**Kick-off: coolant-through pull stud for SK50 tool holders**

Users of our SK50 holders run them in milling spindles with 45° grippers (ISO 7388-2 type B). They need a pull stud with a coolant bore, and we'll make 4,000 a year. Heights below are from the holder's end face.

**Holder (ISO 7388-1)**
- End face 40 mm across. Counterbore 25 H7, at least 10 mm deep, mouth opened to 26 mm.
- M24 x 3 right-hand thread from 12 mm down; hole clear to 45 mm.
- Above 150 Nm of tightening the taper swells. Users have 30 mm spanners (ISO 691).

**Spindle**
- Gripping cone 45° ± 0.25°, its outer edge 29.1 mm across and 17.95 ± 0.1 mm up. The hardened fingers touch it outside 21 mm diameter and reach down to 8 mm.
- The ejector pushes on a flat end 25.55 ± 0.1 mm up, between 14 and 21 mm diameter.
- The coolant tube seals at the head and suits bores of 10 to 11.5 mm.

**Targets**
- Pull of 25 kN at every tool change. No yield at 2.5 times that.
- The stud stays seated under full pull and coolant pressure. If its preload is lost, it still must not break by fatigue.
- Head run-out to the counterbore's axis: 0.1 mm at most.
- Water-based coolant at up to 70 bar, with no leak into the taper. At 40 l/min the stud may lose 0.5 bar.
- Three years of service at 5 to 80 °C, turning at up to 10,000 rpm.

We are tool-holder makers. Our lathes pass 42 mm through the spindle, and tooling for this item alone is limited to simple workholding. One setter runs the cell, so keep set-ups few.

**Design reasoning**

## What pulls on the stud

The gripper pulls with 25 kN; the proof load is 62.5 kN. Coolant behind the stud also pushes it out of the holder. Sealed at 25 mm around an 11.3 mm bore, 70 bar acts on 391 mm²: 7 N/mm² × 391 = 2.7 kN. The joint must therefore hold 27.7 kN.

The spindle's keys carry cutting torque, so the stud's only torsion comes from tightening.

## Choices that set the layout

| Question | Chosen | Alternative, and why it loses |
|---|---|---|
| One piece or two | Head and shank in one | A head screwed onto an M16 x 1.5 spigot leaves 54 mm² around the bore. At proof that is 62,500 / 54 = 1,160 N/mm² |
| Centring | Ground pilot in the counterbore | The M24 thread alone can have about 0.5 mm of play, against 0.1 mm of run-out allowed |
| Coolant seal | O-ring around the pilot | A face seal needs a groove in the seat, which meets the holder over only 1.9 mm beside the spanner flats |
| Spanner grip | Two flats on a round flange | A 30 mm hexagon leaves about 248 mm² of seat; the flats leave 367 mm² |
| Blank | Bar | A forging needs its own dies, and every working face would still be machined |

## Bore and neck share one small circle

At 40 l/min an 11.3 mm bore runs at 6.6 m/s. With entry, exit and wall losses of about 1.6 velocity heads, the drop is 1.6 × ½ × 1,000 × 6.6² = 35 kPa, or 0.35 bar. A 10 mm bore would lose 0.58 bar, which is too much. An 11 mm bore would do, at 0.39 bar, but I stay close to the tube's upper limit for the lower loss: 11.3 mm, straight through, with 0.6 mm chamfers at both mouths. The general tolerance of ±0.2 mm would let an 11.5 mm bore reach 11.7 mm, too wide for the tube; this one stays within 11.1 to 11.5 mm. All strength sums take it at its widest, 11.5 mm.

The fingers need clean cone from 21 mm outwards. A 2 mm radius at the cone's foot takes 0.59 mm a side, so the neck can be at most 19.8 mm. I make it 19.6 mm, and the cone proper starts at 20.8 mm.

The neck is the smallest section: π/4 × (19.6² − 11.5²) = 198 mm². It carries 126 N/mm² in use and 316 N/mm² at proof.

A 4.5 mm radius joins neck to flange. At the fingers' lowest reach, 8 mm up, the blend is about 20.1 mm across and clears them. A low ridge, 19.9 mm across, marks where the turned neck meets the ground blend below the cone.

## A head for fingers and ejector

Above the 45° cone is a 2.6 mm rim, then a 30° entry cone 5 mm long that guides the head between the open fingers. With its 0.8 mm edge radius it leaves a flat end 22.4 mm across. An entry cone 7 mm long would leave only 20.1 mm, less than the ejector's 21 mm.

## Keeping the flange down

With a torque factor of 0.2, 140 Nm gives 140 / (0.2 × 0.024) = 29.2 kN of preload, just above the 27.7 kN needed. The setting is therefore 140 to 150 Nm, with thread locker.

The flange is 36 mm across, inside the holder's 40 mm face, and 5 mm thick. The flats are 29.8 mm apart, outside the 29.1 mm head, so both spanner and end mill pass it. At 150 Nm, pressure that rises evenly towards a flat's end peaks at 3 × 150,000 / (2 × 5 × 10.1²) = about 440 N/mm², below the core's yield.

Two opposed flats also keep the stud balanced. One alone would leave about 27 g·mm, or 30 N at 10,000 rpm. The type mark, on one side only, adds less than 0.5 N.

## Thread and undercut

The threaded length is 24 mm, of which 19 mm has full crests. At proof the threads shear at 62,500 / (π × 21.9 × 19 × ½) = 96 N/mm². The tip ends 39.95 mm down, 5 mm short of the hole's clear depth. Its lead chamfer starts at 19.5 mm, below the 20.2 mm thread root.

A 20 mm undercut, 6.75 mm long, gives the threading tool over two pitches of run-out. At 150 Nm it carries 149 N/mm² of tension. Even if all the torque twisted it, the combined stress would be about 240 N/mm².

The thread root is rounded to 0.43 mm for the case of lost preload. Then 27.7 kN on 217 mm² cycles from 0 to 128 N/mm². With an estimated notch factor of 3.5, endurance limit of 320 and strength of 900 N/mm², 64 × 3.5 / 320 + 64 / 900 = 0.77, a factor of 1.3.

## Pilot and seal

The pilot is 25 h6 and reaches 9.2 mm into the counterbore. Its groove lies between two equal lands, so the ring has a wall on each side. The root is 21.8 mm across, which stretches a 21 mm ring by 4%. The gap to the counterbore is 1.6 mm for a 2 mm cord: 20% nominal squeeze before stretch. At 2.6 mm wide, the groove is about 77% full.

On its seat the ring is 25.8 mm across, so the holder's 26 mm mouth leads it in. A relief 0.3 mm deep lets the grinding wheel run out at the flange.

## Hard outside, tough inside

The fingers rub the cone at every tool change, while the thread must not be brittle. Through-hardened steel would make the thread as hard as the cone. Case-hardening steel lets me harden the working faces to 56 to 60 HRC and mask the thread and bore. I take 600 N/mm² as the core's yield, to be confirmed on hardened samples.

| Piece | Material | Process |
|---|---|---|
| Stud | Case-hardening steel 16MnCr5 | Turned in two chuckings, flats milled, type engraved, case-hardened, tumbled, blackened, ground |
| O-ring 21 x 2 | NBR rubber | Bought |

The stud comes from 38 mm bar. Pilot, seat, thread and bore are cut in the first chucking. A split threaded bush then holds the shank for the head and for the flats. With the bush turned a quarter from the flats, a standard cutter engraves the type mark 0.2 mm deep. About 70% of the bar becomes chips, which I accept in return for having no dies.

Pilot, seat, neck blend, cone and rim keep 0.15 mm a side for grinding. They are ground last and stay bright. Pilot and seat are ground in one holding, which keeps the seat square. NBR suits water-based coolant and 80 °C.

## From washing to torque wrench

1. Wash the stud and clear the bore of grit.
2. Grease the O-ring. Slide it from the tip over a sleeve that covers the thread, and let it drop into the groove without twist.
3. Oil and pack.
4. The user degreases the thread, applies thread locker, greases only the flange's seat, tightens to 140 to 150 Nm and checks that the flange shows no gap.

## Against the brief

- **Holder fit:** met. M24 x 3, 25 h6 pilot 9.2 mm long, 36 mm flange, tip at 39.95 mm.
- **Spanner and torque limit:** met. 29.8 mm flats, 150 Nm at most.
- **Gripper and ejector:** met by the drawn sizes and limits. 45° ± 0.25° cone, edge at 17.95 ± 0.1 mm, end at 25.55 ± 0.1 mm.
- **Coolant tube:** met by the drawn size and limits. The bore is 11.3 ± 0.2 mm, so it never passes the tube's upper limit of 11.5 mm.
- **No yield at 62.5 kN:** met by calculation if samples confirm the core's yield. 316 N/mm² at the neck; about 350 N/mm² in the undercut with all the tightening torque still in it.
- **Stays seated:** not met over the usual scatter. The margin is 5% at 140 Nm, and friction scatter could use it up: a quarter less preload, common with a torque wrench, leaves 22 kN. The holder's taper rules out more torque. The seat must be greased to get more preload from the same torque; the gain, and whether the taper then swells, must be measured.
- **Fatigue without preload:** 1.3 at the thread root by estimate; to be tested. The neck reaches about 2.2 with a notch factor of 2.
- **Run-out, 0.1 mm:** to be tested. 0.03 mm cone to pilot plus 0.034 mm from the loosest fit gives 0.064 mm, but a seat or holder face out of square adds tilt. The general tolerance would allow the seat 0.2 mm of run-out, and about as much again at the cone. So the seat has a limit of its own: 0.01 mm of axial run-out to the pilot, which adds about 0.01 mm at the cone and makes 0.074 mm. The holder's face comes on top.
- **Coolant loss, 0.5 bar:** met by calculation, 0.35 bar at 11.3 mm and 0.38 bar at the bore's lower limit of 11.1 mm.
- **No leak at 70 bar:** to be tested. Tolerances can bring the squeeze down to 13%.
- **10,000 rpm:** balanced by shape; to be tested in a spindle.
- **Three years at 5 to 80 °C:** to be tested. I advise a yearly look for dents and cracks.
- **Tooling and set-ups:** met for turning and milling, with 38 mm bar, one special bush and three set-ups. Not met yet for grinding: the holding, which must leave pilot and seat free together, is still to be worked out.
- **4,000 a year:** to be tested by timing the cell.

One risk remains with the user: this head does not suit 15° grippers, and a plain stud would not tell its type. The gripper must be checked before fitting. For that, "B 45°" is engraved on the flange's round edge, about 2.5 mm high, where it also shows on a fitted holder.

The model that follows has no proven way to keep the preload above the pull, as the greased seat is untried, and no holding for grinding. Both must be settled before we release the stud for production.

design.py (build123d, millimetres) builds the pieces and their assembly, and ends with product, the parts list, where each made piece names the folder of its shop programs. Its other words: order: each copy with the way it comes from, and how far; stands: false if it is held, hung or bolted down; mounted: what a wall, door or bench holds; part_of: the larger machine; carries: the load of its use; yearly: how many are made in a year; spec: the ratings, loads, sizes and flows of such a product; tolerances: datums, sizes and fits that matter, by piece.

FILE: design.py
from math import radians, sin, tan

from build123d import *


# The stud's axis is z, with the flange's seat at 0 and the head above it.
LENGTH = 65.5
BORE_D = 11.3  # coolant bore; straight through, 11.1 to 11.5 by the general tolerance
BORE_CHAMFER = 0.6  # at both mouths

# Head and neck, for an ISO 7388-2 type B gripper
HEAD_END = 25.55
HEAD_D = 29.1
GRIP_HEIGHT = 17.95
GRIP_ANGLE = 45
ENTRY_LENGTH = 5
ENTRY_ANGLE = 30
END_R = 0.8
NECK_D = 19.6
NECK_HEAD_R = 2
NECK_FLANGE_R = 4.5
RIDGE_Z = 11.4  # low ridge where the turned neck meets the ground blend
RIDGE_H = 0.15
RIDGE_RUN = 0.5

# Flange, which seats on the small end of an SK50 holder
FLANGE_D = 36
FLANGE_T = 5
FLANGE_CHAMFER = 0.5
ACROSS_FLATS = 29.8  # 29.6 to 30, for an ISO 691 spanner of 30
TYPE_MARK = "B 45°"  # engraved on the round edge
MARK_SIZE = 3.5  # of the font; capitals are about 2.5 high
MARK_DEPTH = 0.2

# Pilot, h6 in the H7 counterbore of an ISO 7388-1 holder
PILOT_D = 25
PILOT_LENGTH = 9.2
PILOT_LEAD = 0.6
RAMP_ANGLE = 30  # of lead-in and relief
RELIEF_W = 1.5
RELIEF_DEPTH = 0.3  # run-out for the grinding wheel
RELIEF_R = 0.6

# Seal, squeezed 13 to 24% once it is in the holder's counterbore
RING_BORE = 21
RING_CORD = 2
GROOVE_Z = -(RELIEF_W + PILOT_LENGTH - PILOT_LEAD) / 2  # between two equal lands
GROOVE_W = 2.6
GROOVE_D = 21.8
GROOVE_R = 0.5
GROOVE_BREAK = 0.1

# Thread, ISO 965 M24 x 3 - 6g, right-hand; tightened to 140 to 150 Nm with thread locker; the preload then exceeds the pull at nominal friction, but not over its usual scatter
THREAD_D = 24
PITCH = 3
THREAD_LENGTH = 24
THREAD_ANGLE = 60
ROOT_D = 20.2
ROOT_R = 0.144 * PITCH  # the ISO root; the pitch diameter is 21.93
TIP_D = 19.5
TIP_CHAMFER = 3
UNDERCUT_D = 20
UNDERCUT_R = 1

TIP_Z = HEAD_END - LENGTH
THREAD_END = TIP_Z + THREAD_LENGTH
RAMP = tan(radians(RAMP_ANGLE))
GRIP_FOOT = GRIP_HEIGHT - (HEAD_D - NECK_D) / 2 / tan(radians(GRIP_ANGLE))

# Outlines as (radius, z, corner radius)
SHANK = [
    (TIP_D / 2, TIP_Z, 0),
    (THREAD_D / 2, TIP_Z + TIP_CHAMFER, 0),
    (THREAD_D / 2, THREAD_END - (THREAD_D - UNDERCUT_D) / 2, 0),
    (UNDERCUT_D / 2, THREAD_END, UNDERCUT_R),
    (UNDERCUT_D / 2, -PILOT_LENGTH, UNDERCUT_R),
    (PILOT_D / 2 - PILOT_LEAD * RAMP, -PILOT_LENGTH, 0),
    (PILOT_D / 2, PILOT_LEAD - PILOT_LENGTH, 0),
    (PILOT_D / 2, -RELIEF_W, 0),
    (PILOT_D / 2 - RELIEF_DEPTH, RELIEF_DEPTH / RAMP - RELIEF_W, RELIEF_R),
    (PILOT_D / 2 - RELIEF_DEPTH, 0, RELIEF_R),
    (FLANGE_D / 2 - FLANGE_CHAMFER, 0, 0),
    (FLANGE_D / 2, FLANGE_CHAMFER, 0),
]
HEAD = [
    (FLANGE_D / 2, FLANGE_T - FLANGE_CHAMFER, 0),
    (FLANGE_D / 2 - FLANGE_CHAMFER, FLANGE_T, 0),
    (NECK_D / 2, FLANGE_T, NECK_FLANGE_R),
    (NECK_D / 2, RIDGE_Z - RIDGE_RUN, NECK_HEAD_R),
    (NECK_D / 2 + RIDGE_H, RIDGE_Z, 0),
    (NECK_D / 2, RIDGE_Z + RIDGE_RUN, NECK_HEAD_R),
    (NECK_D / 2, GRIP_FOOT, NECK_HEAD_R),
    (HEAD_D / 2, GRIP_HEIGHT, 0),
    (HEAD_D / 2, HEAD_END - ENTRY_LENGTH, 0),
    (HEAD_D / 2 - ENTRY_LENGTH * tan(radians(ENTRY_ANGLE)), HEAD_END, END_R),
]


def thread_turn():
    """One turn of the thread's groove, starting a pitch before the tip."""
    flank = radians(THREAD_ANGLE / 2)
    apex = ROOT_D / 2 + ROOT_R - ROOT_R / sin(flank)
    depth = THREAD_D / 2 + 0.1 - apex
    with BuildPart() as turn:
        with BuildLine():
            Helix(PITCH, PITCH, ROOT_D / 2, center=(0, 0, TIP_Z - PITCH))
        with BuildSketch(Plane.XZ) as vee:
            with Locations((apex, TIP_Z - PITCH)):
                Polygon((0, 0), (depth, -depth * tan(flank)), (depth, depth * tan(flank)), align=None)
            fillet(vee.vertices().sort_by(Axis.X)[0], ROOT_R)
        sweep(is_frenet=True)
    return turn.part


def type_mark():
    """The mark's letters, from the engraving's floor out past the flange's edge."""
    with BuildPart() as mark:
        with BuildSketch(Plane(origin=(0, 0, FLANGE_T / 2), x_dir=(0, -1, 0), z_dir=(-1, 0, 0))):
            Text(TYPE_MARK, MARK_SIZE, align=(Align.CENTER, Align.CENTER))
        extrude(amount=FLANGE_D / 2 + 1)
        Cylinder(FLANGE_D / 2 - MARK_DEPTH, 3 * FLANGE_T, mode=Mode.SUBTRACT)
    return mark.part


def make_stud():
    groove = thread_turn()
    letters = type_mark()
    with BuildPart() as stud:
        with BuildSketch(Plane.XZ) as section:
            Polygon((0, TIP_Z), *[(r, z) for r, z, _ in SHANK + HEAD], (0, HEAD_END), align=None)
            for r, z, corner in SHANK + HEAD:
                if corner:
                    fillet(section.vertices().sort_by_distance((r, z, 0))[0], corner)
            # Seal groove, its edges broken
            with Locations((PILOT_D / 2, GROOVE_Z)):
                RectangleRounded(PILOT_D - GROOVE_D, GROOVE_W, GROOVE_R, mode=Mode.SUBTRACT)
            chamfer(section.vertices().sort_by_distance((PILOT_D / 2, GROOVE_Z, 0))[:2], GROOVE_BREAK)
        revolve(axis=Axis.Z)
        # Coolant bore, chamfered at both mouths
        with Locations(Pos(0, 0, HEAD_END), Pos(0, 0, TIP_Z) * Rot(180, 0, 0)):
            CounterSinkHole(BORE_D / 2, BORE_D / 2 + BORE_CHAMFER, counter_sink_angle=90)
        # Spanner flats
        with BuildSketch():
            Rectangle(FLANGE_D, FLANGE_D + 2)
            Rectangle(FLANGE_D, ACROSS_FLATS, mode=Mode.SUBTRACT)
        extrude(amount=FLANGE_T, mode=Mode.SUBTRACT)
        # Type mark
        add(letters, mode=Mode.SUBTRACT)
        # Thread
        for turn in range(THREAD_LENGTH // PITCH + 2):
            add(Pos(0, 0, turn * PITCH) * groove, mode=Mode.SUBTRACT)
    return stud.part


def make_o_ring():
    """As fitted, stretched onto the groove's root."""
    with BuildPart() as ring:
        Torus((GROOVE_D + RING_CORD) / 2, RING_CORD / 2)
    return ring.part


AXIS_HEIGHT = FLANGE_D / 2
ON_PILOT = [PILOT_D / 2, 0, -RELIEF_W - 1]
ON_CONE = [(NECK_D + HEAD_D) / 4, 0, (GRIP_FOOT + GRIP_HEIGHT) / 2]
ON_BLEND = [NECK_D / 2, 0, RIDGE_Z + 0.9]
# Limits of the clamping cone: plus or minus on its height from the seat and on its angle; run-out to the pilot
CONE = {"at": ON_CONE, "height": 0.1, "angle": 0.25, "run_out": 0.03, "ra": 0.8}
SEAT_RUN_OUT = 0.01  # axial, to the pilot
PULL = 25000  # N, from the drawbar
COOLANT_BAR = 70

if __name__ == "__main__":
    assembly = Compound(children=[
        Location((0, 0, AXIS_HEIGHT), (0, 90, 0)) * make_stud(),  # Stud-1
        Location((GROOVE_Z, 0, AXIS_HEIGHT), (0, 90, 0)) * make_o_ring(),  # O-ring-1
    ])

product = {
    "name": "SK50 pull stud M24 with coolant bore, ISO 7388-2 type B",
    "yearly": 4000,
    "pieces": {
        "Stud": {"folder": "stud", "material": "case-hardening steel 16MnCr5", "finish": "blackened steel",
                 "threads": [{"male": True, "d": THREAD_D, "pitch": PITCH, "from": [0, 0, TIP_Z], "to": [0, 0, THREAD_END]}]},
        "O-ring": {"bought": f"ORING {RING_BORE}x{RING_CORD}", "material": "rubber NBR", "finish": "black rubber"},
    },
    "order": [
        {"put": ["Stud-1"]},
        {"put": ["O-ring-1"], "from": [-1, 0, 0], "travel": -TIP_Z},  # stretched over a sleeve on the thread
    ],
    "stands": False,
    "mounted": ["Stud-1"],  # screwed into the holder, and turns with the spindle
    "part_of": "SK50 tool holder",
    "carries": [{"on": ["Stud-1"], "newtons": PULL, "way": [1, 0, 0]}],
    "tolerances": {"Stud": {
        "general": f"ISO 2768-mK; cone {GRIP_HEIGHT}±{CONE['height']}, {GRIP_ANGLE}±{CONE['angle']}°; axial run-out of seat to pilot {SEAT_RUN_OUT}",
        "datums": [[(PILOT_D + FLANGE_D) / 4, 0, 0], ON_PILOT],
        "cones": [CONE],
        "features": [
            {"at": ON_PILOT, "size": "h6", "ra": 0.4},
            {"at": ON_BLEND, "size": "h11", "position": 0.03, "ra": 0.8},
            {"at": [HEAD_D / 2, 0, GRIP_HEIGHT + 1], "size": "h9", "position": 0.03, "ra": 0.8},
            {"at": [NECK_D / 2, 0, HEAD_END], "place": 0.1},
            {"at": [NECK_D / 2, 0, FLANGE_T + NECK_FLANGE_R + 0.5], "size": "h11"},
            {"at": [GROOVE_D / 2, 0, GROOVE_Z], "size": "js9", "ra": 1.6},
            *[{"at": [0, side * ACROSS_FLATS / 2, FLANGE_T / 2], "place": 0.1} for side in (1, -1)],
        ],
    }},
    "spec": {
        "size": [LENGTH, ACROSS_FLATS, FLANGE_D],
        "grams": 180,
        # The SK50 mate holds for thread, pilot and flange. The head takes the 45 degree type B gripper, not the 15 degree one.
        "mates": [["Stud-1", "SK50 pull stud"], ["Stud-1", f"M{THREAD_D}"], ["Stud-1", "ISO 7388-2 type B knob, size 50"]],
        "loads": [
            {"on": "Stud-1", "newtons": PULL, "way": [1, 0, 0], "at": [GRIP_HEIGHT, 0, AXIS_HEIGHT]},
            {"in": "Stud-1", "bar": COOLANT_BAR},
        ],
        "flows": [{"of": "water-based coolant", "bar": COOLANT_BAR, "bore": 10,
                   "in": [HEAD_END - 1, 0, AXIS_HEIGHT], "out": [TIP_Z + 1, 0, AXIS_HEIGHT]}],
        "celsius": [5, 80],
    },
}
